Subject: sanding arm for joinery shops

We sell machinery to makers of doors and furniture fronts. They can't find people to sand all day. We want to offer a six-axis robot arm on its own pedestal, carrying an orbital sander, that works beside the joiners without a fence. We expect to sell 4,000 a year.

The reach is 1,300 mm, measured along the arm to the centre of the last wrist. The payload is 12.5 kg at the tool face, tool included. The two joints nearest the floor should turn at 120°/s, the other four at 180°/s. The arm must fold at least 145° from straight, either way. Every other joint should manage a whole turn each way for setting up. The pad takes 80 x 166 mm sheets and presses on level work with a set force between 25 and 35 N, even where a panel bows by 30 mm. The arm must feel contact at the tool, and hold its load if the power fails.

Two people install it, so the arm without pedestal and tool may weigh 40 kg at most. Its foot stands 1,000 mm above the floor. The pedestal must stay within 450 mm square at the floor, on four M12 anchors in a 340 mm square. Some customers will use our bench plates instead: four M8 on a 170 mm circle, and two 8 mm pins 120 mm apart, on a line 10 mm off centre. Tools fit to ISO 9409-1-50-4-M6.

Our cabinet gives 48 V DC and 615 W, averaged over a cycle. Shops have air at 6 bar and a dust extractor. Fine wood dust gets everywhere, so we need IP54.

To sell against hand sanding, the complete unit must cost no more than 12,000 euros to build.

# The design

**1. What the joints must carry**

The stretched arm sets the shoulder. The links give 612.7 + 571.55 + 119.85 = 1,304 mm. With the last wrist turned outward too, the tool face stands 612.7 + 571.55 + √(119.85² + 116.55²) = 1,351 mm from the shoulder. The payload alone asks 12.5 × 9.81 × 1.351 = 166 N m there, and 12.5 × 9.81 × 0.739 = 91 N m at the elbow. With the arm's own weight I estimate 270 and 132 N m. The other load case is a knock of 290 N up on the sander with its slide at the stop.

**2. A motor in every joint, in three sizes**

Motors in the base with belts to the wrists would lighten the arm. But 56 N m on a 60 mm pulley pulls a belt with 56 / 0.03 = 1.9 kN, and three such belts would have to pass shoulder and elbow. So each joint is a closed module with its own motor, gear, brake and drive board.

One size for all six would be cheapest to tool. A large gear and motor weigh 4.6 kg, a small set 0.9 kg. Three large wrists would add 11 kg at 1.2 m or more, about 130 N m at the shoulder, which it doesn't have. Six sizes would double the tooling. The cost aim settles it at three: two large, one medium, three small.

**3. Folding past itself**

With both tubes in one plane, their 117 mm wide ends, which start 60 mm from the elbow's axis, would meet at about 90° of fold. So the upper tube lies 176 mm beside the base axis and the forearm steps back to 39 mm. That leaves 40 mm between the bare tubes, and the fold reaches 165°, where wrist 1 meets the shoulder. Wrist 2 has a neck 15.3 mm longer than its neighbours, to bring axis 5 out to 174.15 mm.

**4. Gear, motor and bearing**

A planetary gear with 5 arcminutes of play would let the tool wander 1.9 mm at full reach. I take hollow strain wave gears of 101:1. Motor torque is counted at 80% efficiency.

| Joint | Needs, N m | Gear, average | Motor through gear | Motor speed, needed / top |
|---|---|---|---|---|
| Shoulder | 270 | 281 | 4.15 × 101 × 0.8 = 335 | 2,020 / 2,150 rpm |
| Elbow | 132 | 140 | 2.02 × 101 × 0.8 = 163 | 3,030 / 3,400 rpm |
| Wrist, load 100 mm ahead of the face | 30, plus the links | 51 | 0.54 × 101 × 0.8 = 43.6 | 3,030 / 4,100 rpm |

One crossed roller bearing in each gear carries the next link. The long gear cup lies inside it, which shortens the joint. The rotor's rear ball bearing takes the gear's thrust; the front one floats on a wave washer.

**5. Holding without power**

A friction brake must be lifted against its whole clamping force. For 4.5 N m on two faces at 30 mm radius, with a friction of 0.3, that is 4.5 / (2 × 0.3 × 0.03) = 250 N. Here a three-armed steel star is clamped on the rotor, and a pin rises into its path. The solenoid only presses down a spring of about 0.5 N, and takes 1 W to hold. The star slips at 4.5, 2.1 or 0.8 N m, so the joints hold 455, 212 and 81 N m, and a sudden stop, which gear friction raises to 568, 265 and 101 N m at 80% efficiency, stays below the gears' momentary limits of 841, 369 and 143 N m. The price is free travel: up to 120° / 101 = 1.2° before an arm meets the pin.

**6. Shells and tubes**

The arm needs 24,000 joint housings a year. Die-cast A380 suits that; it asks for draft, even walls and 0.4 mm of stock on the seats. The elbow bend is a curved hollow that no straight slide can leave, so it is cast in A356 round a sand core.

A one-piece cast upper arm would need a long core and a large die. A sawn 6061 tube of 108 x 3 mm needs neither, and 430 N m stresses its ends, which are bored out to a 2.7 mm wall, by 430,000 / (π × 52.65² × 2.7) = 18 MPa. A pin's hole about triples that to 55 MPa, where 6061-T6 bears some 95 MPa in fatigue. Turned ends are bonded 25 mm deep and cross-pinned. If all 430 N m came as twist, the bond would see about 1 MPa.

Radial screws close each seam, and a rubber band covers them. At turning seams its lip presses a PTFE ring on the housing. Foam gaskets lie under the caps, and lip seals and O-rings keep grease in the gears.

**7. Pressing evenly on a bowed panel**

A spring that stays within 25 to 35 N over 75 mm of travel has a rate of 0.13 N/mm, and needs about 190 mm of compression before it starts work. An air slide of 16 mm bore gives 20 N per bar at any point of its 75 mm stroke. About 2 kg hang on it, so 0.25 to 0.75 bar makes up 25 to 35 N on level work.

One force sensor stands between wrist and tool flange and carries all the load there. Torque sensors in six joints would feel more, but the cost aim rules them out.

**8. Wires inside, air and dust outside**

Supply and bus run from board to board through hollow shafts and twist with each joint, so there are no slip rings. Two wires a pole share the current as far as the last wrist, one a pole goes on to the tool, and a fuse stands wherever they get thinner.

Air hoses have a separate loop at the base, shoulder, elbow and wrists, each held at both ends. The dust hose is strapped outside, where it can be taken off.

**9. Pedestal**

A welded column would need brackets for every hose. Four T-slot planks, set round a square of 225 mm, take clips anywhere. They are 968 mm long between two 16 mm plates, which makes 1,000 mm. For an upright arm that stops hard I allow 900 N m at the floor, an estimate. That pulls each of two anchors with 900 / (2 × 0.37) = 1.2 kN.

**Making**

- Die-cast A380: housings, end shields. Cast A356: elbow bend.
- Turned: output flanges (7075), rotor shafts and thrust rings (42CrMo4), centre tubes (C45), encoder hubs, tube ends, tool flange, tool adapter and foot (6061). The foot is then hollowed on the mill.
- Stamped: brake stars (42CrMo4, hardened), bearing retainers (DC01).
- Moulded: PC-ABS caps, rubber bands.
- Sawn or milled: tubes, pedestal and the rest of the sander bracket.
- Bought: gears, motors, bearings, seals, solenoids, encoder chips and rings, force sensor, air slide, sander, hose holders.

**Assembly and service**

1. Fit brake bush, stator and seal in the housing. Lower in the rotor with its end shield.
2. From the output end fit wave generator, gear and output flange.
3. From the cap end fit pin, star, springs and encoder hubs. Set the hubs with a gauge, then fit the board.
4. Build the pedestal, then build up from the foot, threading each harness before its seam is closed.
5. Close the caps, run in and calibrate. Fit bracket, sander and hoses.

With a cap off, a finger on the solenoid's stem frees that brake and lets its joint drop, so prop the arm first. The encoder hubs come off to reach the brake and to free the output flange.

**Check against the brief**

- Reach: met, 1,304 mm.
- Payload: to be tested. By estimate the shoulder uses 270 of 281 N m and the elbow 132 of 140, with the load at the tool face. Each 100 mm that its centre lies further out adds 12 N m, which is more than either margin; the peaks of 430 and 200 N m bear that for a short time only. So the load allowed at each distance has to be worked out, from weighed links. The sander and its bracket take about 4 kg of the 12.5.
- Speeds: to be tested at full load. Every motor's top speed at 48 V is above its need, but in the two large joints by only 6%; if they fall short, their motors need a faster winding. Beside the joiners the controller's cap keeps the arm slower.
- Fold: met by the arm, 165° either way, of which the controller allows 145°; with the dust hose on, to be tested.
- Whole turns: missed. The shoulder can't swing through straight down, because the elbow would strike the pedestal. Base and wrists can turn fully with the sander pointing clear of the arm, but the dust hose must come off first, and near a whole turn the air hoses bend too tightly and can catch. The controller stops each joint before it strikes or a hose catches, at angles that have to be found with the hoses on. Question to the buyer: would part of a turn do for setting up?
- Pad: met, 80 x 166 mm. Force of 25 to 35 N over a 30 mm bow: to be tested; the stroke is 75 mm. On sloping work the pressure must be reset.
- Contact at the tool, and work without a fence: to be tested, with the sander and at full payload. A sensor for 100 N and 10 N m would do for the sander. But a 123 N payload exceeds the first and, with its centre 100 mm ahead of the face and so 128 mm from the sensor, also the second: 123 × 0.128 = 16 N m. So the sensor measures to 500 N and 50 N m, and reads more coarsely. That leaves 377 N and 34 N m for contact, or 34 / 0.128 = 266 N as far out as the load. Knocks on the links show only in the motor currents and joint encoders. With shoulder, elbow and wrist 1 at full speed, the stretched tool face moves at 2.09 × 1.351 + 3.14 × (0.739 + 0.167) = 5.7 m/s. Without a fence the controller stops the fold at 145°, and caps speed and torque so that measured contact stays within ISO/TS 15066, which slows the work. Both caps have to be found by that measuring.
- Holding without power: missed. The torques suffice, but with 1.2° free in each of shoulder, elbow and wrist 1, the stretched tool face can sink by 0.021 × (1,351 + 739 + 167) = 47 mm, and slip adds to it. That can crush a hand under the pad, so the 48 V supply needs a buffer on which the motors stop the arm, lift each joint until an arm of its star is just past the pin, and only then let the pin rise. The buffer's size, and how the controller finds a star that has slipped, have to be worked out.
- Arm's mass: met, 33.5 kg of the 40 allowed.
- Height, floor space and anchors: met, 1,000 mm and 400 mm square against 450, on the 340 mm pattern.
- Bench plate: met. The foot has four 8.5 mm holes on a 170 mm circle, and a hole and a slot for 8 mm pins, 120 mm apart and 10 mm off centre.
- Tool face: met, with four M6 on a 50 mm circle, a 63 mm spigot, a 31.5 mm recess and a 6 mm pin hole.
- 48 V: met, motors and drive boards run on it. 615 W: to be tested over a cycle. The shoulder alone at rated torque and full speed draws 281 × 2.09 / 0.8 = 734 W, so the mean of a sanding cycle has to be worked out first, and its moves slowed if that is too high.
- IP54: to be tested. The air slide's rods run bare above the sander, so it must be ordered with wipers, which aren't specified yet.
- Air and extractor: the sander is made for 6 bar and has a dust hose. What pressure reaches it through about 6.5 m of 8 mm hose, and the rest along the floor to the valves, has to be worked out from its air use; how much dust it leaves, to be tested.
- 12,000 euros: not costed; every piece has to be priced for 4,000 arms a year before release. Three shared joint sizes, die castings, sawn tubes and a single force sensor serve it.

**An arm that can still strike or sink onto a joiner**

The model that follows doesn't have the buffer, which holds up its release. So do the controller's caps and end angles until they are measured, the slide's wipers, the pricing and the buyer's answer on whole turns.

design.py (build123d, millimetres) builds the pieces and their assembly, and ends with product, the parts list, where each made piece names the folder of its shop programs. Its other words: bodies: what moves as one, the first standing still; joins: how the copies of a body hold; joints: a tree, each at 0 in the pose drawn; stops: copies that meet at the end of a range; loops: pins that close a linkage; couples: gears, screws, belts and cables; followers: pushed along until they touch; springs: their two ends; cables: drawn only; order: each copy with the way it comes from, and how far; show: about six seconds of the product at work; stands: false if it is held, hung or bolted down; mounted: what a wall, door or bench holds; yearly: how many are made in a year; spec: the ratings, loads, sizes and flows of such a product; drives: what moves each axis; tools: tool points with their payload; harnesses: wires and cables with their ends, holds and runs, cut to length. Part 1 of 5:

FILE: design.py
"""Six-axis collaborative sanding arm, 1300 mm reach, on its pedestal, with air slide, orbital sander and hoses."""

import math
from dataclasses import dataclass
from functools import cache
from itertools import pairwise

from build123d import *


# ---------------------------------------------------------------- links and pose
SHOULDER_HEIGHT = 180.7
UPPER_ARM = 612.7
FOREARM = 571.55
WRIST_OFFSET = 174.15  # axis 5 beside axis 1
WRIST_DROP = 119.85  # axis 4 to axis 6
TOOL_REACH = 116.55  # axis 5 to the tool face
BASE_TURN = 11
UPPER_RISE = 24
FOREARM_RISE = -26
ELBOW_FOLD = 165
ELBOW_RANGE = [FOREARM_RISE - UPPER_RISE + way * ELBOW_FOLD for way in (-1, 1)]

# ---------------------------------------------------------------- common to all joint modules
RATIO = 101
LEAD_IN = 0.5
EDGE_BREAK = 0.3
SLIP = 0.04  # play of a pilot, off the shaft
CENTRE = 0.015  # play of the gear and the end shield, which go into the warmed housing; the wave generator then runs within 0.02 of the circular spline's axis
RETAIN = 0.03  # play of a close seat that is bonded with retaining compound; a press fit would loosen at 70 C or overstrain the thin rings
PIN_GRIP = 0.02  # the hole that holds an m6 dowel is reamed so much under size
BEARING_FIT = 0.01  # k5 journals
BOND = 0.1  # play of a seat that is bonded with epoxy
STOCK = 0.4  # left on castings for machining
CORE_DRAFT = 1.3
RIM_SLOPE = 21
NECK_TAPER = 1.5
BAND_T, BAND_STRETCH = 1.5, 1.2
LIP_T, LIP_H, LIP_SQUEEZE = 0.9, 2.2, 0.45  # the band's edge presses the slide ring on the housing
SEAM_PLAY = 0.1  # off the spigot; the countersunk screws centre it
COLLAR_GAP = 3  # from a collar's end to the far side of its seam
RUN_GAP = 1  # between an output flange's rim and its housing
SLIDE_RING_T = 0.6
SCREW_SINK = 0.2  # seam screws lie under the band
DOWEL_D, DOWEL_L = 4, 10
LOCATOR_D, LOCATOR_L = 3, 8  # dowels of gears, boards and force sensor
LOCATOR_SEAT = LOCATOR_D - PIN_GRIP / 2
DOWEL_TRAVEL = 0.6  # where a pilot centres a piece, its dowels only clock it, and stand in radial slots
TUBE_GRIP = 0.04  # the centre tube in its flange
TRACK_RUN, TRACK_CONE, TRACK_GAP = 3, 1.2, 1  # the tube seal's track: how far it runs into the seal, its lead-in, and its gap to the rotor shaft
OUT_PILOT_H = 6
CORD, CORD_DEPTH, CORD_W = 1.5, 1.15, 2  # the grease chamber's O-rings and their grooves: squeezed 23%, filled 77%
PILOT_SEAL_RISE = 2.2
SKIRT_WALL, CLIP_ROOM, TUBE_SEAL_W = 2, 4, 5  # under the wave generator
WEB_T = 4
SLEEVE_T = 3.5
POST_W, POST_THREAD = 6, 7
WINDOW_W, WINDOW_RISE = 18, 14  # cable window behind the side face
LINER_T, LINER_LIP = 1, 2.5
LEAD_NOTCH_W = 11
SHIELD_T, SHIELD_PILOT, SHIELD_LEDGE, SHIELD_BOSS = 3, 2, 2, 1
RETAINER_T, RETAINER_NIP, RETAINER_SCREW, RETAINER_SCREWS = 2, 0.15, (2.5, 6), 3  # the rear bearing stands proud of its seat by the nip, more than its width strays
SHIELD_PAD = SHIELD_T - RETAINER_NIP + STOCK  # the retainer's face as cast
THRUST_FOOT, THRUST_GRIP, THRUST_GAP = 1, 0.02, 0.3  # the thrust ring's foot, its interference, and how far it stands past the journal
SPACER_AF, SPACER_STUD = 5.5, 8
BOARD_T = 1.6
BOARD_NOTCH_W = 13
THICK_GRIP, THIN_GRIP, FINE_GRIP = 4.8, 3.3, 2.1  # bores of the grommets and clips that hold the links
EDGE_CLIP_WALL, EDGE_CLIP_JAW, EDGE_CLIP_INSET, TIE_MOUNT_H = 1, 4, 4, 4
PILLAR_D, PILLAR_GAP = 6, 0.4  # the end shield's pillars carry the board's dowels
HEAT_WALL_T, HEAT_PAD_T, HEAT_PAD_GAP = 5, 1, 0.8
GUARD_ANGLE, GUARD_L, GUARD_T = -20, 16, 2  # in the wrists a rib keeps the link off the star
STAR_TEETH, STAR_TIP_W, STAR_WAIST = 3, 2.2, (0.65, 0.6)  # the waist's place along an arm, and its width over the root's
WAVE_T, WAVE_STRIP = 1, 0.5  # the spring under the floating front bearing, as fitted
SHIM_T = 0.5  # chosen from 0.1 to 1.5 at assembly, to a measured slip torque
PIN_D, PIN_SHANK, PIN_HEAD_D, PIN_HEAD_T, PIN_STEM_D = 6, 14, 10, 2, 3.4
PIN_PLAY, PIN_VENT = 0.05, 0.4
PIN_FLAT = (PIN_D - PIN_PLAY) / 2 - PIN_VENT
BUSH_D, BUSH_L = 8, 10  # ISO 3547
BRAKE_STROKE = 3
SPRING_D, SPRING_WIRE, SPRING_FITTED, SPRING_FREE = 5, 0.3, 6, 13  # 0.3 N with the pin up, 0.5 N with it down
PIN_HOLE_D, PIN_HOLE_DEPTH, BUSH_DEPTH = 6.2, PIN_SHANK - SHIELD_T + SPRING_FITTED, BUSH_L - SHIELD_T
SOLENOID_D, SOLENOID_H, SOLENOID_THREAD, SOLENOID_NOSE = 15, 12, 5, 5
PLUNGER_D, PLUNGER_SEAT, PLUNGER_TOP, PUSH_ROD_D, RELEASE_D = 6, 1, 8, 2, 3
PUSH_ROD_L = 15  # from the mounting face, with the coil on
COIL_PADS = 16  # from the solenoid's axis
# Nonius encoders: pole width and pole pairs of the chip, which set the master track; the nonius track lies TRACK_PITCH further in
OUTPUT_POLES, MOTOR_POLES, TRACK_PITCH = (1.5, 32), (1.28, 64), 3.6
OUTPUT_HEAD_R, MOTOR_HEAD_R = (width * pairs / math.pi - TRACK_PITCH / 2 for width, pairs in (OUTPUT_POLES, MOTOR_POLES))
OUTPUT_RING_D, MOTOR_RING_D, CODE_RING_T, CODE_RING_W = 20, 41.5, 1.5, 7  # bores, thickness, width
OUTPUT_HEADS = [90, 270]  # opposed, so that their mean is free of the ring's side shift
READ_HEAD_W, READ_HEAD_T, READ_GAP = 5, 1, 0.5
OUTPUT_HUB_D, OUTPUT_HUB_T, HUB_GAP, HUB_LEDGE = 36, 4.2, 0.5, 1.2
# Both hubs slide on their seats. A bridge gauge on the board's spacers pushes each ring down to READ_HEAD_T + READ_GAP under them, and its set screw is then tightened.
HUB_TRAVEL = 0.3  # free under the motor hub, and spare tube over the output hub, which can be set 0.3 each way
HUB_SCREW, HUB_SCREW_RISE, HUB_KEY_HOLE = (2.5, 6), 2.1, 2
HUB_SCREW_ANGLE = 160  # where the housing's rim is low, and a key passes between the spacers
CAP_WALL, CAP_LIP, CAP_FLOOR = 2.2, 2, 2
GASKET_T, GASKET_W, GASKET_GAP = 3, 3.2, 2

PITCH = {2.5: 0.45, 3: 0.5, 4: 0.7, 5: 0.8, 6: 1, 8: 1.25}
CLEAR = {2.5: 2.9, 3: 3.4, 4: 4.5, 5: 5.5, 6: 6.6, 8: 9}
CAP_HEAD = {2.5: (4.5, 2), 3: (5.5, 2.5), 4: (7, 3), 5: (8.5, 4), 6: (10, 5), 8: (13, 6)}  # head, key
CIRCLIPS = {15: (14.3, 1, 2.2, 3.6), 16: (15.2, 1, 2.2, 3.7), 20: (19, 1.2, 2.6, 4), 25: (23.9, 1.2, 3, 4.4)}  # DIN 471 groove, thickness, width, lugs
COUNTERSUNK = 2.24  # ISO 10642 head over thread


@dataclass(eq=False)
class Size:
    """One size of joint module. Z runs along the joint toward the cap, X toward the side face; the origin is where they cross."""

    name: str
    d: float  # housing
    wall: float
    end: float  # to the output end
    seam: float
    side: float  # to the side face
    rim: float  # the sloping rim's height on the axis
    top: float  # cap
    cap_radius: float
    posts: int  # cap screws
    upper_spacer: float
    spigot: float  # pilot of a seam
    seam_screws: tuple  # count, thread, length
    gear: int  # catalogue size
    gear_d: float
    gear_pcd: float
    gear_screws: tuple
    gear_start: float
    gear_dowel: float
    gear_l: float
    race_d: float  # crossed rollers
    race_w: float
    cup_d: float  # flexspline
    cup_l: float
    spline_w: float
    gear_bore: float
    out_pcd: float
    out_screws: tuple
    out_floor: float
    tube_d: float  # centre tube
    track_d: float  # under its seal
    shaft_bore: float
    nose_d: float  # the rotor shaft in the wave generator
    flats: float
    tail_d: float  # the rotor shaft in the brake
    disc: tuple  # DIN 2093 series C: outside, bore, thickness, free and fitted height
    shim_d: float  # DIN 988
    bearing: tuple  # bore, outside, width
    seal_d: float
    seal_w: float
    tube_seal_d: float
    wave: tuple  # preload spring: waves, width, free height, newtons as fitted
    stator_d: float
    rotor_d: float
    stack: float
    overhang: float  # of the stack toward the gear, past the rotor's stop on the shaft
    rotor_wall: float  # magnets and yoke, where they overhang
    end_turns: float
    winding: tuple  # rated torque and current, peak torque, top speed at 48 V
    deck: float  # face for the end shield
    lower_spacer: float
    pillars: tuple  # angles of the board's dowels
    heat_wall: tuple  # angle and length, under the bridge; the wrists' bridges lose 1 W and have none
    star_size: tuple  # hub radius, width of an arm's root, thickness
    pin_r: float
    brake_angle: float
    motor_head: float  # angle
    coil_heading: float  # the way the solenoid's leads leave it
    lead_angle: float  # motor leads
    notch_angle: float  # where the side link passes the board
    notch: tuple  # its width and depth, which let the plug through
    sockets: dict  # x, y of each socket's mouth, the way its plug comes out, and its kind
    torque: tuple  # rated, the less of the gear's average and the motor's at 80% efficiency; peak, within what the gear bears at start and stop
    speed: float

    def __post_init__(self):
        self.r = self.d / 2
        self.band_seat = self.d - 2 * BAND_T
        self.collar = self.seam - COLLAR_GAP
        self.spigot_bore = self.spigot - 4 * self.seam_screws[1]
        self.post_r = self.r - self.wall - 6.5
        self.post_start = 180 / self.posts
        self.board_r = self.post_r + 4
        self.deck_d = 2 * self.board_r + 1
        self.pillar_r = self.pin_r + 2.5  # outside the star's sweep
        self.shaft_d, self.bearing_d, self.bearing_w = self.bearing
        self.rotor_seat, self.hub_d = self.shaft_d + 4, self.bearing_d + 6
        self.shoulder_d, self.ledge_d = self.shaft_d + 2.5, self.bearing_d - 3  # each bears on one ring of a bearing only
        self.retainer_pcd, self.retainer_d = self.bearing_d + 10, self.bearing_d + 19
        self.pilot_groove, self.spline_groove = self.gear_bore - 2 * CORD_DEPTH, self.cup_d + 4  # inner diameters
        self.tube_seat = self.tube_d - 0.4
        self.wire_bore = max(self.tube_d - 8, 10)
        self.clip_seat = Rot(0, 0, self.notch_angle) * Pos(self.board_r - EDGE_CLIP_INSET, -self.notch[0] / 2)  # on the notch's far edge
        self.face = -self.end - self.seam  # heights along the axis from here on
        self.web = -self.end + self.gear_l
        self.pilot_seal = -self.end + PILOT_SEAL_RISE
        self.cam_top = self.web - 1
        self.cam = self.cam_top - self.spline_w
        self.cup = self.cam_top - self.cup_l
        self.nose_clip = self.cam - CIRCLIPS[self.nose_d][1]
        self.nose = self.cam - CLIP_ROOM + 0.7
        self.skirt = self.cam - CLIP_ROOM - TUBE_SEAL_W
        self.seal = self.web + 1
        self.front_bearing = self.web + 6
        self.hub_top = self.front_bearing + self.bearing_w
        self.rotor_stop = self.hub_top + 3
        self.motor = self.rotor_stop - self.overhang
        self.motor_top = self.motor + self.stack
        self.preload = self.front_bearing - WAVE_T
        self.shield_top = self.deck + SHIELD_T
        self.rear_bearing = self.shield_top - self.bearing_w
        self.star = self.shield_top + BRAKE_STROKE
        self.star_top = self.star + self.star_size[2]
        self.shim = self.star_top + 2 * self.disc[-1]
        self.clip = self.shim + SHIM_T
        self.clip_top = self.clip + CIRCLIPS[self.tail_d][1]
        self.motor_hub = self.clip_top + HUB_TRAVEL
        self.board = self.shield_top + self.lower_spacer
        self.board_top = self.board + BOARD_T
        self.code = self.board - READ_HEAD_T - READ_GAP - CODE_RING_T
        self.output_hub = self.code - OUTPUT_HUB_T
        self.shaft_top = self.output_hub - HUB_GAP
        self.cap_boss = self.board_top + self.upper_spacer


LARGE = Size(
    "Large", d=151, wall=3.5, end=83, seam=14, side=79, rim=49, top=87, cap_radius=11, posts=6, upper_spacer=22, spigot=140, seam_screws=(12, 4, 12),
    gear=32, gear_d=142, gear_pcd=130, gear_screws=(12, 5, 55), gear_start=15, gear_dowel=180, gear_l=52, race_d=112, race_w=22, cup_d=81, cup_l=42, spline_w=12,
    gear_bore=30, out_pcd=94, out_screws=(12, 6, 20), out_floor=6, tube_d=20, track_d=24, shaft_bore=21.5, nose_d=25, flats=23.5, tail_d=25,
    disc=(50, 25.4, 1.25, 2.85, 2.3), shim_d=35, bearing=(30, 42, 7), seal_d=37, seal_w=4, tube_seal_d=36, wave=(4, 2, 1.9, 80),
    stator_d=94, rotor_d=68, stack=37, overhang=5, rotor_wall=6, end_turns=5, winding=(4.15, 16, 9.5, 2150), deck=25, lower_spacer=23, pillars=(60, 255), heat_wall=(215, 36),
    star_size=(17.5, 8, 1.5), pin_r=54, brake_angle=120, motor_head=0, coil_heading=20, lead_angle=305, notch_angle=-8, notch=(16, 13),
    sockets={"centre": (-39, 10.5, -15, "Mini-Fit 2x3"), "side": (43, 18, -55, "Mini-Fit 2x3"), "motor": (7, -48, -10, "Mega-Fit 2x2")}, torque=(281, 430), speed=120)
MEDIUM = Size(
    "Medium", d=117, wall=2.5, end=63, seam=14, side=60, rim=38.5, top=70, cap_radius=9, posts=4, upper_spacer=10, spigot=106, seam_screws=(10, 4, 12),
    gear=25, gear_d=110, gear_pcd=100, gear_screws=(12, 4, 40), gear_start=0, gear_dowel=195, gear_l=39, race_d=86, race_w=16, cup_d=64, cup_l=34, spline_w=9,
    gear_bore=24, out_pcd=74, out_screws=(8, 5, 16), out_floor=6, tube_d=16, track_d=20, shaft_bore=17, nose_d=20, flats=18.8, tail_d=20,
    disc=(40, 20.4, 1, 2.3, 1.85), shim_d=28, bearing=(25, 37, 7), seal_d=32, seal_w=4, tube_seal_d=30, wave=(4, 2, 1.6, 80),
    stator_d=76, rotor_d=54, stack=28, overhang=6, rotor_wall=4, end_turns=4.5, winding=(2.02, 12.5, 4.8, 3400), deck=21, lower_spacer=23, pillars=(112, 262), heat_wall=(180, 30),
    star_size=(15, 8, 1.5), pin_r=45, brake_angle=75, motor_head=0, coil_heading=180, lead_angle=290, notch_angle=-24, notch=(16, 13),
    sockets={"centre": (-16, 23, -55, "Micro-Fit 2x3"), "side": (37, 8, -72, "Mini-Fit 2x3"), "motor": (-12, -38, -10, "MR30")}, torque=(140, 200), speed=180)
SMALL = Size(
    "Small", d=90, wall=2.5, end=55, seam=11.5, side=53.35, rim=30, top=57.5, cap_radius=8, posts=3, upper_spacer=11, spigot=81, seam_screws=(10, 3, 8),
    gear=17, gear_d=83, gear_pcd=74, gear_screws=(9, 3, 30), gear_start=0, gear_dowel=220, gear_l=32, race_d=64, race_w=12, cup_d=44, cup_l=26.5, spline_w=7,
    gear_bore=18, out_pcd=54, out_screws=(6, 4, 12), out_floor=5, tube_d=12, track_d=15, shaft_bore=13, nose_d=15, flats=14.2, tail_d=16,
    disc=(31.5, 16.3, 0.8, 1.85, 1.6), shim_d=22, bearing=(17, 26, 5), seal_d=23, seal_w=3, tube_seal_d=25, wave=(3, 1.2, 1.6, 45),
    stator_d=50, rotor_d=36, stack=17, overhang=2, rotor_wall=3.5, end_turns=3, winding=(0.54, 4, 1.7, 4100), deck=11, lower_spacer=21, pillars=(40, 248), heat_wall=None,
    star_size=(11.5, 6, 1.2), pin_r=33.5, brake_angle=100, motor_head=180, coil_heading=-5, lead_angle=272, notch_angle=-31, notch=(12, 10),
    sockets={"centre": (-20, 16.5, -40, "Micro-Fit 2x4"), "side": (29, 5, -90, "Micro-Fit 2x3"), "motor": (-21, -21, -35, "Micro-Fit 3")}, torque=(43, 56), speed=180)
# The sockets' pegs, behind the mouth and beside its middle
PEGS = {"Mega-Fit 2x2": [(8.6, 0)], "Mini-Fit 2x3": [(6.6, 4.2), (6.6, -4.2)], "Micro-Fit 2x4": [(4.6, 2.36), (4.6, -2.36)], "Micro-Fit 2x3": [(4.6, 0)], "Micro-Fit 3": [(4.6, 0)], "MR30": []}
SIZES = [LARGE, MEDIUM, SMALL]

UPPER_OFFSET = LARGE.side - LARGE.face  # upper tube beside axis 1
FOREARM_OFFSET = UPPER_OFFSET + MEDIUM.face - MEDIUM.side
LONG_NECK = WRIST_OFFSET - FOREARM_OFFSET + SMALL.face  # side face of wrist 2

# ---------------------------------------------------------------- tubes and bend
UPPER_TUBE_D, FOREARM_TUBE_D = 108, 86
TUBE_WALL = 3
UPPER_BORE, FOREARM_BORE = UPPER_TUBE_D - 4 * TUBE_WALL, FOREARM_TUBE_D - 4 * TUBE_WALL  # of the ends' plugs
TUBE_LAP, TUBE_SKIM = 25, 0.6  # bonded seat
TUBE_PIN_L, TUBE_PIN_ANGLE = 8, 270  # a flush dowel under the hoses clocks each end and backs up its bond
FLARE_LAND = 3
SHOULDER_FLARE, ELBOW_SLEEVE, FOREARM_FLARE, WRIST_ADAPTER = 39, 26, 34, 21  # side face to the tube's end
UPPER_TUBE_L = UPPER_ARM - LARGE.side - MEDIUM.side - SHOULDER_FLARE - ELBOW_SLEEVE
FOREARM_TUBE_L = FOREARM - MEDIUM.side - SMALL.side - FOREARM_FLARE - WRIST_ADAPTER
BEND_WALL = 5

# ---------------------------------------------------------------- foot
FOOT_D, FOOT_RIM, FOOT_SEAT, FOOT_CONE = 190, 18, 17, 77
FOOT_H = SHOULDER_HEIGHT + LARGE.face
FOOT_PCD, FOOT_HOLE, FOOT_PIN, FOOT_PIN_DEPTH, FOOT_SLOT = 170, 8.5, 8, 10, 5
FOOT_PIN_X, FOOT_PIN_PITCH = 10, 120
FOOT_POCKET_R, FOOT_POCKET_ANGLE = 8.5, 100
FOOT_SINK_D, FOOT_BOLT_SEAT = 14, 9  # the bolts' heads lie flush with the pockets' floors
FOOT_BLEND = 20
FOOT_BORE, FOOT_HOLLOW_D, FOOT_DECK, FOOT_DECK_T = 100, 140, 68, 6  # the bore is turned, between the pins' ribs
FOOT_LOBES = [(172, 26), (162, 42), (151, 58)]  # diameter and depth of the steps milled between the bosses and ribs
FOOT_BOLT_BOSS, FOOT_RIB_W, FOOT_LOBE_R = 15, 20, 8.5
LEAD_D, LEAD_SLOT, GLAND_THREAD, GLAND_PITCH = 9, 12, 16, 1.5
GLAND_FLANGE_D, GLAND_FLANGE_T, GLAND_PILOT, GLAND_PCD = 36, 2, 20, 29
GLAND_SEAT = FOOT_DECK - GLAND_FLANGE_T
FOOT_DECK_HOLES = (26, 46)
EARTH_R, EARTH_THREAD, EARTH_TAG_T = 52, 4, 0.8

# ---------------------------------------------------------------- tool flange; Z runs from the tool face toward the wrist
FLANGE_L = TOOL_REACH + SMALL.face
# ISO 9409-1-50-4-M6
ISO_PCD, ISO_SPIGOT, ISO_SPIGOT_H, ISO_RECESS, ISO_RECESS_H, ISO_PIN, ISO_THREAD_L = 50, 63, 6.5, 31.5, 6, 6, 8
FLANGE_EDGE, ISO_SINK = 2.5, 7.4
FLANGE_FLOOR, FLANGE_BORE, SENSOR_PILOT = 15, 82, 3
FLANGE_CUP = FLANGE_L - 2.5
TOOL_SOCKET_Z, TOOL_SOCKET_FLAT = 33, 13
SENSOR_D, SENSOR_BORE, SENSOR_H, SENSOR_FOOT_D, SENSOR_FOOT_T = 64, 52, 25, 80, 4
SENSOR_FOOT_PCD, SENSOR_TOP_PCD = 72, 58
SENSOR_TOP = FLANGE_FLOOR + SENSOR_H
SENSOR_BASE_T, SENSOR_BASE_HOLE = 4, 20
SENSOR_WEB = SENSOR_TOP - 1.5  # underside of the web that holds the link's grommet
FLANGE_SEAL = (78, 2)  # O-ring bore and cord
FLANGE_SEAL_Z = SENSOR_TOP + 3
TOOL_BOARD_D, TOOL_BOARD_PCD, TOOL_SPACER = 50, 42, 5
TOOL_BOARD_Z, TOOL_BOARD_PLUGS = FLANGE_FLOOR + TOOL_SPACER, 13
TOOL_PINS = [("AI2", "white"), ("AI3", "brown"), ("TI0", "green"), ("TI1", "yellow"), ("+24V", "grey"), ("TO1", "pink"), ("TO0", "blue"), ("GND", "red")]
SENSOR_PINS = [("+3V3", "red"), ("SCK", "yellow"), ("MISO", "green"), ("MOSI", "blue"), ("CS", "white"), ("GND", "black")]

# ---------------------------------------------------------------- sander bracket; X runs back into the tool face, Z up
ADAPTER_D, ADAPTER_NECK, ADAPTER_L, ADAPTER_PILOT = 80, 8, 18, 4
TOOL_PIN_L, TOOL_PIN_OUT = 16, 10  # the pin stands in the tool flange, and the floor of the adapter's radial slot shuts it in
ADAPTER_SLOT_W, ADAPTER_SLOT_DEPTH = ISO_PIN + SLIP, TOOL_PIN_OUT + 0.5
BLOCK_L, BLOCK_W, BLOCK_H, BLOCK_PITCH, BLOCK_SEAT = 29, 50, 57, 28, 20
BLOCK_SCREWS = [(11, 0), (-11, 0)]
RAIL, RAIL_L, RAIL_BACK = 45, 145, 30
RAIL_SPOT_D, RAIL_SPOT = 14, 14.5  # the screws' heads bear on the rail's core
SLIDE_Y, SLIDE_W, SLIDE_T, SLIDE_H, SLIDE_Z = -70, 90, 45, 104, -14
SLIDE_SCREW_PITCH, SLIDE_SCREW_Z = 79, (44, 94)
SLIDE_OUT, SLIDE_RANGE = 46, (-42, 33)
SLIDE_BORE, PISTON_ROD_D, GUIDE_D, GUIDE_PITCH = 16, 8, 12, 56
CARRIAGE_W, CARRIAGE_L, CARRIAGE_T = 26, 84, 10
GUIDE_L = SLIDE_OUT + SLIDE_H + 8
SLIDE_PORTS = (62, 98)
SLIDE_COVER_T, SLIDE_COVER_SCREWS = 12, (32, 76)
PLATE_T, PLATE_H, PLATE_SCREW_PITCH = 12, 118, 50
RISER, RISER_L, RISER_PITCH = 40, 76, 28  # its front end is flush with the carriage's
SADDLE_H, SADDLE_TOP_W, SADDLE_T = 22, 22, 14
SADDLE_PLAY, SADDLE_NIP = 0.2, 0.5  # beside the carriage, and under the legs, so that the screws squeeze the carriage onto the riser
CLAMP_SPACER_T = 10
CLAMP_T, CLAMP_D, CLAMP_EAR, CLAMP_EAR_W, CLAMP_SLIT, CLAMP_SCREW_X, CLAMP_TONGUE_L, CLAMP_SEAT = 24, 93, 70, 28, 2, 57, 115, 14
SANDER_NECK, SANDER_H, SANDER_X, SANDER_Z = 66, 138, -100, -240
PAD_L, PAD_W, PAD_T, ORBIT = 166, 80, 12, 3
SANDER_POSTS, POST_SPIGOT, SANDER_SOCKET = (84, 40), 6, 2.5  # the posts' ends and the skirt sit in sockets
SANDER_PLATE_TOP, SANDER_UNDERSIDE = 22, 36
DUST_HOLE_D, DUST_HOLES, DUST_SKIRT_D = 10, (32, 48, 4, 2), 57
G_QUARTER = (13.16, 1.337)  # air inlet, ISO 228 G1/4
DUST_PORT, AIR_PORT = (124, 0, 58), (101, 0, 100)
AIR_INLET_Z, AIR_BORE, AIR_SWIVEL = 86, 6, -45
RAIL_X = -ADAPTER_L - BLOCK_L - RAIL / 2
SLIDE_X = RAIL_X - RAIL / 2 - PLATE_T - SLIDE_T / 2
RISER_TOP = SLIDE_Z - SLIDE_OUT - CARRIAGE_T
CLAMP_Z = RISER_TOP - RISER - CLAMP_SPACER_T - CLAMP_T

# ---------------------------------------------------------------- hoses
HOSE_D, RIB_D, RIB_PITCH = 30, 5, 12  # the dust hose over its spiral rib
CONDUIT_D, CONDUIT_REAR, CONDUIT_FRONT = 32, 70, 100  # how far it stands out of its first and last holder
BRAID_D, PAIR_D = 13, 8  # the three air hoses in their sleeve, and the slide's two
HOLDER_W, HOLDER_SPLIT, HOLDER_SCREW, HOLDER_PITCH = 52, 4, (4, 20), 42  # the forearm's conduit clamps; they part beyond the conduit's middle
RING_WALL = 4
HOLDER_TOP = CONDUIT_D / 2 + RING_WALL
STRAP_W, STRAP_T, STEEL_BAND_W, STEEL_BAND_T = 20, 2, 12, 0.8
UPPER_HOSE, FOREARM_HOSE = (80, 46, (178, 476)), (67, 64, (146, 434))  # distance from the tube's axis, lean toward the front, and places along the link
STAY_ROD_D, STAY_BALL_D, STAY_NUT, STAY_STEM = 11, 15, (10, 7), 29


@dataclass(eq=False)
class Stay:
    """A conduit holder: a rod on a saddle, and a ring on a ball joint that a nut locks."""

    station: float  # along the link
    lean: float  # toward the front
    rod: float  # from the tube's axis to the ball
    swivel: float
    tilt: float

    def __post_init__(self):
        self.seat = Rot(self.lean, 0, 0) * Plane((self.station, 0, 0), x_dir=(0, 0, 1), z_dir=(1, 0, 0)).location
        self.ring = Pos(self.rod, 0, 0) * Rot(self.swivel, 0, 0) * Rot(0, self.tilt, 0) * Pos(STAY_STEM, 0, 0)


# The rings are set askew, so that the conduit crosses the elbow in a turn of a screw line, which opens and closes with the joint
UPPER_STAYS = [Stay(136, 0, 79, 10, 0), Stay(506, -45, 160, -20, 40)]
FOREARM_STAYS = [Stay(112, 30, 76, -65, 50), Stay(464, 8, 60, 30, 5)]
# Holders on the housings: distance from the barrel's axis, angle round it, place along it, and the ring's swivel
BASE_HOLD, SHOULDER_HOLD, REAR_HOLD, WRIST_HOLD = (88, 204, 64, 15), (88, 160, 58, -15), (100, 110, 211, 40), (55, 290, -112, -45)
RAIL_CLIP_H, RAIL_CLIP_TILT, PEDESTAL_CLIP_H = 20, 30, 11.5
SLOT_HOLDER_H, SLOT_HOLDER_FOOT, SLOT_HOLDER_SCREW, SLOT_HOLDER_EAR = 27, 7, (5, 16), 16  # the dust hose's holders behind the pedestal
SLOT_LIP, SLOT_NUT_T = 4, 6
HANGER_Z, LOW_CLIP_Z = 550, 200  # the hoses climb the pedestal's back and turn over

# ---------------------------------------------------------------- pedestal
PEDESTAL_H = 1000
TOP_PLATE, FLOOR_PLATE, PEDESTAL_PLATE_T = 250, 400, 16
PLATE_CORNER, PLATE_SEAT, PLATE_EDGE = 10, 7, 0.5
ANCHOR_PITCH, ANCHOR_D = 340, 14
PLANK_CELLS = 4
PLANK_L = PEDESTAL_H - 2 * PEDESTAL_PLATE_T
PLANK_SCREWS = [-1.5 * RAIL, 1.5 * RAIL]
PLANK_THREAD_L = 22

ON = (Align.CENTER, Align.CENTER, Align.MIN)
UNDER = (Align.CENTER, Align.CENTER, Align.MAX)
CUT = Mode.SUBTRACT


# ================================================================ sketches and features that many pieces use
def slope(degrees):
    return math.tan(math.radians(degrees))


def polar(r, degrees, z=0):
    return r * math.cos(math.radians(degrees)), r * math.sin(math.radians(degrees)), z


def spaced(count, start=0):
    return [start + 360 * k / count for k in range(count)]


def half_section(corners):
    """Half section of a round piece from corners (diameter, z); a third number is a chamfer, or if negative a radius."""
    with BuildSketch() as sketch:
        Polygon(*[(c[0] / 2, c[1]) for c in corners], align=None)
        for d, z, size in (c for c in corners if len(c) > 2):
            corner = sketch.vertices().sort_by_distance((d / 2, z, 0))[0]
            if size > 0:
                chamfer(corner, size)
            else:
                fillet(corner, -size)
    return Plane.XZ * sketch.face()


def turned(corners):
    with BuildPart() as piece:
        revolve(half_section(corners), Axis.Z)
    return piece.part


def ring(bore, outside, height, z=0):
    with BuildPart() as piece:
        with BuildSketch(Plane.XY.offset(z)):
            Circle(outside / 2)
            Circle(bore / 2, mode=CUT)
        extrude(amount=height)
    return piece.part


def lug(r0, r1, width, z0, z1, draft=CORE_DRAFT):
    """A round-ended rib along X from r0 to r1, of that width at z1 and wider by its draft at z0."""
    with BuildPart() as piece:
        with BuildSketch(Plane(((r0 + r1) / 2, 0, z0), x_dir=(1, 0, 0), z_dir=(0, 0, z1 - z0))):
            SlotCenterToCenter(abs(r1 - r0), width + 2 * abs(z1 - z0) * slope(draft))
        extrude(amount=abs(z1 - z0), taper=draft)
    return piece.part


def bolt_circle(pcd, angles, d, z0, z1):
    """Cuts holes from z0 up to z1 in the piece being built."""
    with Locations(*[polar(pcd / 2, a, z0) for a in angles]):
        Cylinder(d / 2, z1 - z0, align=ON, mode=CUT)


def dowel_slots(pcd, angles, width, z0, z1):
    """Cuts short radial slots from z0 up to z1 in the piece being built."""
    with BuildSketch() as slot:
        SlotCenterToCenter(DOWEL_TRAVEL, width)
    for angle in angles:
        extrude(Rot(0, 0, angle) * Pos(pcd / 2, 0, z0) * slot.face(), z1 - z0, dir=(0, 0, 1), mode=CUT)


def radial(r, degrees, z):
    return Plane(polar(r, degrees, z), x_dir=(0, 0, 1), z_dir=polar(1, degrees)).location


# A seam has its origin on a side face, Z along the collar and X toward the clocking pin.
def seam_screws(s, r):
    count = s.seam_screws[0]
    return [radial(r, a, s.collar / 2) for a in spaced(count, 180 / count)]


def collar_corners(s, z=0):
    """From the root of the band's seat, over the collar's end, into its bore."""
    return [(s.band_seat, z), (s.band_seat, z + s.collar, 0.3), (s.spigot, z + s.collar, LEAD_IN)]


def turn_collar(s, seam):
    """Cuts the band's seat, the end and the pilot bore on a cast collar."""
    waste = turned([(s.d + 2, 0), *collar_corners(s), (s.spigot, -0.5), (0, -0.5), (0, s.seam), (s.d + 2, s.seam)])
    add(seam * waste, mode=CUT)


def drill_collar(s, seam):
    """Cuts the countersunk holes and the clocking slot; the band hides them"""
    thread = s.seam_screws[1]
    with Locations(*[seam * at for at in seam_screws(s, s.band_seat / 2 + 1)]):
        Cylinder(CLEAR[thread] / 2, 5.7, align=UNDER, mode=CUT)
        mouth = COUNTERSUNK * thread / 2 + SCREW_SINK + 1
        Cone(1, mouth, mouth - 1, align=UNDER, mode=CUT)
    with Locations(seam * Pos(s.spigot / 2 + 1.5, 0, clock_slot_floor(s))):
        Box(7, DOWEL_D + 0.1, s.collar, align=ON, mode=CUT)


def clock_slot_floor(s):
    return s.collar / 2 - DOWEL_D / 2 - 0.5


def drill_spigot(s, z=0):
    """Cuts the tapped holes of a seam and the reamed one for its clocking pin."""
    depth = (s.spigot - s.spigot_bore) / 2 + 2
    with Locations(*[Pos(0, 0, z) * at for at in seam_screws(s, s.spigot / 2 + 1)]):
        Cylinder(s.seam_screws[1] / 2, depth, align=UNDER, mode=CUT)
    with Locations(radial(s.spigot / 2 + 1, 0, z + s.collar / 2)):
        Cylinder((DOWEL_D - PIN_GRIP) / 2, depth, align=UNDER, mode=CUT)


# ================================================================ housings
def rim_plane(s, offset=0):
    return Plane((0, 0, s.rim), x_dir=(1, 0, slope(RIM_SLOPE)), z_dir=(-slope(RIM_SLOPE), 0, 1)).offset(offset)


def side_seam(side):
    return Plane((side, 0, 0), x_dir=(0, 0, -1), z_dir=(1, 0, 0)).location


def window_plane(x):
    return Plane((x, 0, WINDOW_RISE / 2), x_dir=(0, 0, 1), z_dir=(1, 0, 0))


def neck_blend(s, side):
    """Half of the blend between barrel and neck: tight in the crotch, wide on the flank."""
    sink, sections = 0.12, []
    neck = lambda x: s.r - NECK_TAPER * (1 - x / side)
    for degrees in range(0, 181, 5):
        up, across, _ = polar(1, degrees)
        point = lambda x, r: Vector(x, r * across, r * up)
        x = s.r
        for _ in range(20):
            x = math.sqrt(s.r**2 - (neck(x) * across) ** 2)
        r, leg = neck(x), 1.3 + (s.r - x) / 3
        toe = Vector(x, r) + Vector(-r * across**2, x).normalized() * min(leg, 0.9 * x)
        toe *= (s.r - sink) / math.hypot(toe.X, toe.Y * across)
        on_barrel, on_neck, root = point(toe.X, toe.Y), point(x + leg, neck(x + leg) - sink), point(x - 3 * abs(up), r - 3)
        sections.append(Wire([Edge.make_bezier(on_barrel, point(x, r), on_neck), Edge.make_line(on_neck, root), Edge.make_line(root, on_barrel)]))
    return Solid.make_loft(sections)


@cache
def housing_skin(s, side):
    blend = neck_blend(s, side)
    with BuildPart() as skin:
        with Locations((0, 0, -s.end - STOCK)):
            Cylinder(s.r, s.end + s.top, align=ON, rotation=(0, 0, 180))
        with Locations(side_seam(0)):
            Cone(s.r - NECK_TAPER, s.r, side, align=ON)
        add(blend)
        add(blend.mirror(Plane.XZ))
        with Locations(side_seam(side)):
            Cylinder(s.band_seat / 2 + STOCK, s.collar + STOCK, align=ON)
        split(bisect_by=rim_plane(s), keep=Keep.BOTTOM)
    return skin.part


def brake_lug_end(s):
    return s.pin_r if s.r - s.pin_r > 13 else s.r


@cache
def motor_room(s):
    """What the slide at the cap end forms: bearing hub, stator sleeve, posts and screw lugs"""
    taper = lambda height: 2 * height * slope(CORE_DRAFT)
    floor, deck, mouth = s.web + WEB_T, s.deck + STOCK, s.d - 2 * s.wall
    hub, sleeve, seat, under = s.hub_d, s.stator_d + 2 * SLEEVE_T, s.stator_d - 2 * STOCK, s.stator_d - 3
    count, thread, _ = s.gear_screws
    post = lug(s.post_r, s.r, POST_W, floor - 1, deck)
    screw_lug = lug(s.gear_pcd / 2, s.r, 2 * thread + 0.2, floor - 1, s.web + 2 * thread + 1, 2.5)
    pin_lug = lug(s.pin_r - 2, brake_lug_end(s), BUSH_D + 4, floor - 1, deck, 1.1)
    lead_notch = lug(s.stator_d / 2 - 2, s.stator_d / 2 + 6, LEAD_NOTCH_W, deck + 1, s.motor_top - 1, 3)
    with BuildPart() as room:
        revolve(half_section([
            (0, s.web - STOCK), (s.shaft_d + 2, s.web - STOCK), (s.shaft_d + 2.2, s.seal + STOCK), (s.seal_d - 1.4, s.seal + STOCK),
            (s.seal_d - 2 * STOCK, s.preload + STOCK), (s.bearing_d - 1.6, s.preload + STOCK), (s.bearing_d - 2 * STOCK, s.hub_top),
            (hub, s.hub_top), (hub + 1, floor, -1), (under - 1.2, floor, -1), (under, s.motor + STOCK), (seat - taper(s.deck - s.motor), s.motor + STOCK),
            (seat, deck), (sleeve, deck), (sleeve + taper(deck - floor), floor, -1.5), (mouth - taper(s.r - floor), floor, -1.5),
            (mouth + taper(s.top - s.r), s.top), (0, s.top)]), Axis.Z)
        with PolarLocations(0, s.posts, s.post_start):
            add(post, mode=CUT)
        with PolarLocations(0, count, s.gear_start):
            add(screw_lug, mode=CUT)
        add(pin_lug, rotation=(0, 0, s.brake_angle), mode=CUT)
        add(lead_notch, rotation=(0, 0, s.lead_angle))
        with Locations(polar(s.pin_r, s.brake_angle, deck)):
            Cone(PIN_HOLE_D / 2 - 0.9, PIN_HOLE_D / 2 - 0.1, PIN_HOLE_DEPTH, align=UNDER)
    return room.part


def gear_room(s):
    """What the slide at the output end forms; it also cores out the brake's lug."""
    mouth = s.gear_d - 2 * STOCK
    count, thread, _ = s.gear_screws
    lead = (thread - PITCH[thread]) / 2 - 0.15
    core = lug(s.pin_r - 2, min(brake_lug_end(s), s.gear_d / 2 - 6), BUSH_D - 2, s.web - STOCK - 0.5, s.deck - PIN_HOLE_DEPTH - WEB_T - 0.5, 2)
    with BuildPart() as room:
        revolve(half_section([(0, -s.end - STOCK), (mouth, -s.end - STOCK), (mouth - 2 * (s.web + s.end) * slope(1), s.web - STOCK, -1), (0, s.web - STOCK)]), Axis.Z)
        add(core, rotation=(0, 0, s.brake_angle))
        if thread > 4:
            with Locations(*[polar(s.gear_pcd / 2, a, s.web - STOCK) for a in spaced(count, s.gear_start)]):
                Cone(lead, lead - 0.45, 2 * thread - 1, align=ON)
    return room.part


@cache
def neck_room(s, side):
    """What the slide at the side face forms: a ribbed pocket down to the barrel's wall."""
    mouth, barrel, top = s.spigot / 2 - STOCK, s.r - s.wall + 2.5, side + s.collar + STOCK
    floor = round(math.sqrt(barrel**2 - (s.spigot / 2 - 3) ** 2))
    rib = lug(-s.r, s.r, 2.5, floor - 1, barrel - 2, 1.5)
    with BuildPart() as room:
        with Locations(side_seam(floor)):
            Cone(mouth - (top - floor) * slope(CORE_DRAFT), mouth, top - floor, align=ON)
        Cylinder(barrel, 2 * s.d, rotation=(0, 0, 180), mode=CUT)
        with Locations(*[side_seam(0) * Rot(0, 0, a) for a in (60, 90, 120)]):
            add(rib, mode=CUT)
    return room.part


def housing_casting(s, side):
    skin, rooms = housing_skin(s, side), [motor_room(s), gear_room(s), neck_room(s, side)]
    with BuildPart() as casting:
        add(skin)
        for room in rooms:
            add(room, mode=CUT)
    return casting.part


def gear_seat(s):
    return [(s.d + 2, -s.end), (s.gear_d, -s.end, LEAD_IN), (s.gear_d, s.web), (s.shaft_d, s.web)]


def stator_seat(s):
    return [(s.deck_d, s.deck + 1), (s.deck_d, s.deck), (s.stator_d, s.deck, LEAD_IN), (s.stator_d, s.motor), (s.stator_d - 3.4, s.motor)]


def hub_seats(s):
    return [(s.bearing_d + 2 * LEAD_IN + 1, s.hub_top + 0.5), (s.bearing_d, s.hub_top - LEAD_IN), (s.bearing_d, s.preload),
            (s.seal_d, s.preload, 0.3), (s.seal_d, s.seal), (s.shaft_d + 1, s.seal)]


def housing(s, side):
    casting = housing_casting(s, side)
    count, thread, _ = s.gear_screws
    with BuildPart() as piece:
        add(casting)
        revolve(half_section([(0, -s.end - 1), (s.d + 2, -s.end - 1), *gear_seat(s)[:-1], (0, s.web)]), Axis.Z, mode=CUT)
        for seat, core in ((stator_seat(s), s.hub_d + 2), (hub_seats(s), 0)):
            revolve(half_section([(core, seat[0][1]), *seat[:-1], (core, seat[-1][1])]), Axis.Z, mode=CUT)
        turn_collar(s, side_seam(side))
        drill_collar(s, side_seam(side))
        with BuildSketch(window_plane(s.r + 1)):
            SlotCenterToCenter(WINDOW_RISE, WINDOW_W)
        extrude(amount=-s.wall - 5, mode=CUT)
        bolt_circle(s.gear_pcd, spaced(count, s.gear_start), thread, s.web, s.web + 2 * thread + 2)
        bolt_circle(2 * s.post_r, spaced(s.posts, s.post_start), 3, s.deck - POST_THREAD, s.deck)
        bolt_circle(2 * s.post_r, spaced(s.posts, s.post_start), 2.5, s.deck - POST_THREAD - 2, s.deck)
        bolt_circle(s.gear_pcd, [s.gear_dowel], LOCATOR_SEAT, s.web, s.web + WEB_T + 1)
        for d, depth in ((BUSH_D, BUSH_DEPTH), (BUSH_D - 0.2, BUSH_DEPTH + 0.5), (PIN_HOLE_D, PIN_HOLE_DEPTH)):
            bolt_circle(2 * s.pin_r, [s.brake_angle], d, s.deck - depth, s.deck)
        with Locations(polar(s.pin_r, s.brake_angle, s.deck - BUSH_DEPTH - 0.5)):
            Cone(0, BUSH_D / 2 - 0.1, (BUSH_D / 2 - 0.1) * slope(31), align=UNDER, mode=CUT)
    return piece.part


# ================================================================ caps and seals
def rim_oval(s, r, offset):
    """Where a cylinder of that radius meets a plane beside the rim."""
    with BuildSketch() as sketch:
        with Locations((offset * slope(RIM_SLOPE), 0)):
            Ellipse(r / math.cos(math.radians(RIM_SLOPE)), r)
    return rim_plane(s, offset) * sketch.face()


def cap_dome(s, inset):
    """Drafted skirt under a shallow crown that falls away from the neck."""
    low, crown = s.rim - s.r * slope(RIM_SLOPE) - 6, 11 * s.r
    with BuildPart() as dome:
        with Locations((0, 0, low)):
            Cone(s.r - inset, s.r - inset - (s.top + 1 - low) * slope(1), s.top + 1 - low, align=ON)
        with Locations((2 * s.r / 3, 0, s.top - crown)):
            Sphere(crown - inset, rotation=(90, 0, 0), mode=Mode.INTERSECT)
        fillet(dome.faces().filter_by(GeomType.SPHERE)[0].edges(), s.cap_radius - inset)
    return dome.part


def screw_notch(s, angle):
    """Runs out through the cap's shoulder, unless the bead is in its way."""
    seat = s.cap_boss + CAP_FLOOR
    over_rim = seat - s.rim - polar(s.r, angle)[0] * slope(RIM_SLOPE)
    return Rot(0, 0, angle) * lug(s.post_r, s.r if over_rim > 6 else s.post_r + 1.5, 6.4, seat + 14, seat, 1.6)


@cache
def cap_outside(s):
    dome, notches = cap_dome(s, 0), [screw_notch(s, a) for a in spaced(s.posts, s.post_start)]
    bead = [rim_oval(s, s.r + out, up) for out, up in ((1.6, -CAP_LIP), (1.4, 2.4), (0.6, 3.6), (-1.8, 4.2))]
    with BuildPart() as body:
        add(dome)
        split(bisect_by=rim_plane(s), keep=Keep.TOP)
        loft(bead, ruled=True)
        add(notches, mode=CUT)
    return body.part


@cache
def cap_inside(s):
    dome, boss = cap_dome(s, CAP_WALL), lug(s.post_r, s.r, 9.4, s.top, s.cap_boss)
    rebate = [rim_oval(s, s.r + 0.3, -CAP_LIP), rim_oval(s, s.r + 0.2, GASKET_GAP)]
    with BuildPart() as room:
        add(dome)
        split(bisect_by=rim_plane(s), keep=Keep.TOP)
        with PolarLocations(0, s.posts, s.post_start):
            add(boss, mode=CUT)
        loft(rebate, ruled=True)
        with Locations(*[polar(s.post_r, a, s.cap_boss) for a in spaced(s.posts, s.post_start)]):
            Cylinder(CLEAR[3] / 2, CAP_FLOOR, align=ON)
    return room.part


def cap(s):
    outside, inside = cap_outside(s), cap_inside(s)
    with BuildPart() as piece:
        add(outside)
        add(inside, mode=CUT)
    return piece.part


def gasket(s):
    stretch = 1 / math.cos(math.radians(RIM_SLOPE))
    with BuildPart() as piece:
        with BuildSketch():
            Ellipse(s.r * stretch, s.r)
            Ellipse((s.r - GASKET_W) * stretch, s.r - GASKET_W, mode=CUT)
        extrude(amount=GASKET_T)
    return piece.part


def band_inside(s):
    """The band as moulded, from its plain edge to the tip of its lip."""
    bore, tip = s.band_seat - BAND_STRETCH, s.seam - SLIDE_RING_T + LIP_SQUEEZE
    return [(bore, 0), (bore, tip - LIP_H), (s.d - 2 * LIP_T - 0.4, tip - LIP_H), (s.d - 2 * LIP_T, tip)]


def band(s):
    inside = band_inside(s)
    return turned([*inside, (s.d, inside[-1][1]), (s.d, 0)])


def window_liner(s):
    """Edge strip round the cable window"""
    inside, outside = s.d - 2 * s.wall - 2 * (s.r + WINDOW_W / 2) * slope(CORE_DRAFT), s.d - 2 * s.wall + 5
    with BuildPart() as edge:
        with BuildSketch(window_plane(0)):
            SlotCenterToCenter(WINDOW_RISE, 2 * WINDOW_W)
            SlotCenterToCenter(WINDOW_RISE, WINDOW_W, mode=CUT)
        extrude(amount=s.d)
        add(ring(inside, outside, s.d, -s.r), rotation=(0, 0, 180), mode=Mode.INTERSECT)
    with BuildPart() as piece:
        with BuildSketch(window_plane(0)):
            SlotCenterToCenter(WINDOW_RISE, WINDOW_W + 2 * LINER_LIP)
            SlotCenterToCenter(WINDOW_RISE, WINDOW_W - 2 * LINER_T, mode=CUT)
        extrude(amount=s.d)
        add(ring(inside - 2 * LINER_T, outside + 2 * LINER_T, s.d, -s.r), rotation=(0, 0, 180), mode=Mode.INTERSECT)
        add(edge.part, mode=CUT)
    return piece.part


def slide_ring_size(s):
    return s.spigot - 0.6, s.d


def slide_ring(s):
    return ring(*slide_ring_size(s), SLIDE_RING_T)

# ================================================================ output side
def output_flange_profile(s):
    stop, rim, floor = s.face + s.collar, -s.end - RUN_GAP, -s.end - s.out_floor
    return [(s.tube_seat, floor, 0.3), (s.spigot_bore, floor), (s.spigot_bore, s.face, LEAD_IN), (s.spigot - SEAM_PLAY, s.face, LEAD_IN), (s.spigot - SEAM_PLAY, stop),
            (s.band_seat, stop), (s.band_seat, rim), (s.spigot - 1, rim), (s.spigot - 1, -s.end), (s.gear_bore - SLIP, -s.end),
            (s.gear_bore - SLIP, -s.end + OUT_PILOT_H, LEAD_IN), (s.tube_seat, -s.end + OUT_PILOT_H, 0.1)]


def output_angles(s):
    return spaced(s.out_screws[0], 180 / s.out_screws[0])


def output_flange(s):
    groove = ring(s.pilot_groove, s.gear_bore, CORD_W, s.pilot_seal - CORD_W / 2)
    with BuildPart() as piece:
        revolve(half_section(output_flange_profile(s)), Axis.Z)
        add(groove, mode=CUT)
        bolt_circle(s.out_pcd, output_angles(s), CLEAR[s.out_screws[1]], s.face, -s.end)
        bolt_circle(s.out_pcd, [0], DOWEL_D - PIN_GRIP, s.face, -s.end)
        drill_spigot(s, s.face)
    return piece.part


def o_ring(bore, cord=CORD):
    with BuildPart() as piece:
        Torus((bore + cord) / 2, cord / 2)
    return piece.part


def pilot_seal(s):
    """Shuts the inner race's bore, ahead of the flange's face and screw holes."""
    return o_ring(s.pilot_groove)


def spline_seal(s):
    """Lies between the circular spline and the housing's web, inside the screws, the dowel and the brake's lug."""
    return o_ring(s.spline_groove)


def centre_tube_profile(s):
    tight, seat, bore = s.tube_seat + TUBE_GRIP, s.tube_seat - RETAIN, s.tube_d - 2
    low, stop, step, high = -s.end - s.out_floor, -s.end + OUT_PILOT_H, s.nose - TRACK_GAP, s.code + HUB_TRAVEL
    return [(bore, low, 0.2), (tight, low, 0.3), (tight, stop), (s.track_d, stop), (s.track_d, s.skirt + TRACK_RUN), (s.track_d - TRACK_CONE, step), (s.tube_d, step),
            (s.tube_d, s.output_hub - 2.5), (seat, s.output_hub - 1.5), (seat, high, 0.3), (bore, high, 0.2)]


def centre_tube(s):
    """Pressed into the output flange up to its collar, which is hardened and ground as the seal's track."""
    return turned(centre_tube_profile(s))


def tube_bush(s):
    """Keeps the wires off the centre tube's lower edge."""
    bore, plug, lip = s.tube_d - 3.4, s.tube_d - 1.8, s.tube_d + 2
    return turned([(bore, -1.5, -1.4), (lip, -1.5), (lip, 0), (plug, 0), (plug, 6, 0.4), (bore, 6)])


# ================================================================ strain wave gear, bought as one unit; its long cup lies inside the crossed roller bearing
def roller_track(s):
    return -s.end + s.race_w / 2 + 0.5, s.race_w / 6  # middle, and half the rollers' diagonal


def gear_screw_seat(s):
    return s.web + 2 * s.gear_screws[1] - s.gear_screws[2]


def outer_race(s):
    """The crossed roller bearing's outer ring, with its rollers and the skirt round the flexspline."""
    mid, roller = roller_track(s)
    count, thread, _ = s.gear_screws
    bore, front, back = s.race_d + 1, -s.end + 1, s.web - s.spline_w
    with BuildPart() as piece:
        revolve(half_section([(bore, front), (s.gear_d - CENTRE, front, LEAD_IN), (s.gear_d - CENTRE, back), (bore, back),
                              (bore, mid + roller), (bore - 2 * roller, mid), (bore, mid - roller)]), Axis.Z)
        bolt_circle(s.gear_pcd, spaced(count, s.gear_start), CLEAR[thread], front, back)
        bolt_circle(s.gear_pcd, spaced(count, s.gear_start), CAP_HEAD[thread][0] + 1, front, gear_screw_seat(s))
    return piece.part


def inner_race(s):
    mid, roller = roller_track(s)
    outside, back = s.race_d + 0.9, -s.end + s.race_w
    with BuildPart() as piece:
        revolve(half_section([(s.gear_bore, -s.end, LEAD_IN), (outside, -s.end), (outside, mid - roller), (outside - 2 * roller, mid), (outside, mid + roller),
                              (outside, back), (s.cup_d + 2, back), (s.cup_d + 2, s.cup), (s.gear_bore, s.cup)]), Axis.Z)
        bolt_circle(s.out_pcd, output_angles(s), s.out_screws[1], -s.end, back - 2)
        dowel_slots(s.out_pcd, [0], DOWEL_D + 0.05, -s.end, -s.end + 7)
    return piece.part


def circular_spline(s):
    count, thread, _ = s.gear_screws
    low, groove = s.web - s.spline_w, ring(s.spline_groove, s.spline_groove + 2 * CORD_W, CORD_DEPTH, s.web - CORD_DEPTH)
    with BuildPart() as piece:
        revolve(half_section([(s.cup_d + 0.4, low), (s.gear_d - CENTRE, low), (s.gear_d - CENTRE, s.web, 1), (s.cup_d + 0.4, s.web)]), Axis.Z)
        add(groove, mode=CUT)
        bolt_circle(s.gear_pcd, spaced(count, s.gear_start), CLEAR[thread], low, s.web)
        bolt_circle(s.gear_pcd, [s.gear_dowel], LOCATOR_D + 0.1, low, s.web)
    return piece.part


def flexspline(s):
    base, boss, bore, hole = s.cup, round(0.6 * s.cup_d), s.cup_d - 1.6, s.gear_bore + 1
    return turned([(hole, base), (boss, base), (boss, base + 1.5), (s.cup_d, base + 1.5, -2), (s.cup_d, s.cam_top), (bore, s.cam_top, 0.3),
                   (bore, base + 2.3, -1.2), (boss, base + 2.3), (boss, base + 4), (hole, base + 4)])


def flexible_bearing(s):
    bore, outside = round(0.75 * s.cup_d), s.cup_d - 1.9
    return turned([(bore, s.cam), (outside, s.cam, LEAD_IN), (outside, s.cam_top), (bore, s.cam_top)])


def drive_bore(s, z, wider=0):
    with BuildSketch() as bore:
        Circle(s.nose_d / 2 + wider)
        Rectangle(2 * s.nose_d, s.flats + SLIP + 2 * wider, mode=Mode.INTERSECT)
    return Pos(0, 0, z) * bore.face()


def wave_generator(s):
    """Pressed on the ground nose, with the shaft's tail on an anvil; two flats drive it and a circlip holds it. Its skirt holds the tube's seal, and has a groove for a puller."""
    cam, skirt, room, seal = round(0.75 * s.cup_d), s.tube_seal_d + 2 * SKIRT_WALL, s.tube_seal_d - 1, s.skirt + TUBE_SEAL_W
    bore, mouth = drive_bore(s, s.cam), [drive_bore(s, s.cam_top - LEAD_IN), drive_bore(s, s.cam_top, LEAD_IN)]
    with BuildPart() as piece:
        revolve(half_section([(0, s.cam), (room, s.cam), (room, seal), (s.tube_seal_d, seal), (s.tube_seal_d, s.skirt, LEAD_IN), (skirt, s.skirt), (skirt, seal + 1),
                              (skirt - 2, seal + 1), (skirt - 2, s.cam), (cam, s.cam), (cam, s.cam_top), (0, s.cam_top)]), Axis.Z)
        extrude(bore, s.spline_w, dir=(0, 0, 1), mode=CUT)
        loft(mouth, ruled=True, mode=CUT)
    return piece.part


# ================================================================ motor
def stator(s):
    bore, coil_in, coil_out = s.rotor_d + 1, s.bearing_d + 10, s.stator_d - 5
    coil_in = max(coil_in, bore + 2)
    low, high = s.motor - s.end_turns, s.motor_top + s.end_turns
    return turned([(bore, s.motor), (coil_in, s.motor), (coil_in, low, 1), (coil_out, low, 1), (coil_out, s.motor), (s.stator_d - RETAIN, s.motor, LEAD_IN),
                   (s.stator_d - RETAIN, s.motor_top), (coil_out, s.motor_top), (coil_out, high, 1), (coil_in, high, 1), (coil_in, s.motor_top), (bore, s.motor_top)])


def rotor(s):
    """Recessed toward the gear, where it reaches over the shaft's collar and the front bearing's hub."""
    recess = s.rotor_d - 2 * s.rotor_wall
    return turned([(s.rotor_seat, s.rotor_stop, LEAD_IN), (recess, s.rotor_stop), (recess, s.motor), (s.rotor_d, s.motor), (s.rotor_d, s.motor_top), (s.rotor_seat, s.motor_top)])


def rotor_shaft_profile(s):
    journal, shoulder, collar, seat = s.shaft_d + BEARING_FIT, s.shoulder_d, s.rotor_seat + 3, s.rotor_seat - RETAIN
    nose, tail, step = s.nose_d + BEARING_FIT, s.tail_d - RETAIN, s.star - THRUST_GAP
    return [(s.shaft_bore, s.nose), (nose, s.nose, 0.3), (nose, s.cam_top), (journal, s.cam_top, 0.3), (journal, s.hub_top), (shoulder, s.hub_top),
            (shoulder, s.rotor_stop - 1.5), (collar, s.rotor_stop - 1.5), (collar, s.rotor_stop), (seat, s.rotor_stop), (seat, s.motor_top + 0.5, LEAD_IN), (shoulder, s.motor_top + 0.5),
            (shoulder, s.rear_bearing), (journal, s.rear_bearing), (journal, step, 0.3), (tail, step), (tail, s.shaft_top, 0.3), (s.shaft_bore, s.shaft_top)]


def circlip_grooves(s):
    return [(CIRCLIPS[s.nose_d][0], s.nose_clip, s.cam + 0.1), (CIRCLIPS[s.tail_d][0], s.clip - 0.1, s.clip_top)]


def rotor_shaft(s):
    grooves = [ring(root, s.shaft_d, high - low, low) for root, low, high in circlip_grooves(s)]
    with BuildPart() as piece:
        revolve(half_section(rotor_shaft_profile(s)), Axis.Z)
        add(grooves, mode=CUT)
        with Locations(*[(0, way * (s.flats / 2 + 2), s.cam_top) for way in (1, -1)]):
            Box(s.nose_d, 4, s.cam_top - s.nose, align=UNDER, mode=CUT)
    return piece.part


def thrust_ring_profile(s):
    bore, outside, height = s.shaft_d + BEARING_FIT - THRUST_GRIP, s.shaft_d + 4, s.star - s.shield_top
    return [(bore, 0, 0.3), (s.shoulder_d, 0), (s.shoulder_d, THRUST_FOOT), (outside, THRUST_FOOT), (outside, height), (bore, height)]


def thrust_ring(s):
    """The star's seat. Through it the brake's springs clamp the rear bearing's inner ring, with over twice the gear's thrust at peak torque (430, 255 or 105 N)."""
    return turned(thrust_ring_profile(s))


def retainer_holes(s, z=0):
    return [polar(s.retainer_pcd / 2, a, z) for a in spaced(RETAINER_SCREWS)]


def bearing_retainer(s):
    """Clamps the rear bearing's outer ring on the end shield's ledge, so that this bearing locates the rotor both ways."""
    thread = RETAINER_SCREW[0]
    with BuildPart() as piece:
        Cylinder(s.retainer_d / 2, RETAINER_T, align=ON)
        Hole(s.ledge_d / 2)
        with Locations(*retainer_holes(s, RETAINER_T)):
            CounterSinkHole(CLEAR[thread] / 2, COUNTERSUNK * thread / 2, counter_sink_angle=90)
    return piece.part


def ball_track(s, play):
    d, mid = s.shaft_d + 0.32 * (s.bearing_d - s.shaft_d) + play, s.bearing_w / 2
    return [(d, 0), (d, mid - 1), (d - 1.4, mid - 0.6), (d - 1.4, mid + 0.6), (d, mid + 1), (d, s.bearing_w)]


def bearing_inner(s):
    return turned([(s.shaft_d, 0, 0.3), *ball_track(s, 0), (s.shaft_d, s.bearing_w, 0.3)])


def bearing_outer(s):
    return turned([(s.bearing_d, 0, 0.3), (s.bearing_d, s.bearing_w, 0.3), *reversed(ball_track(s, 0.06))])
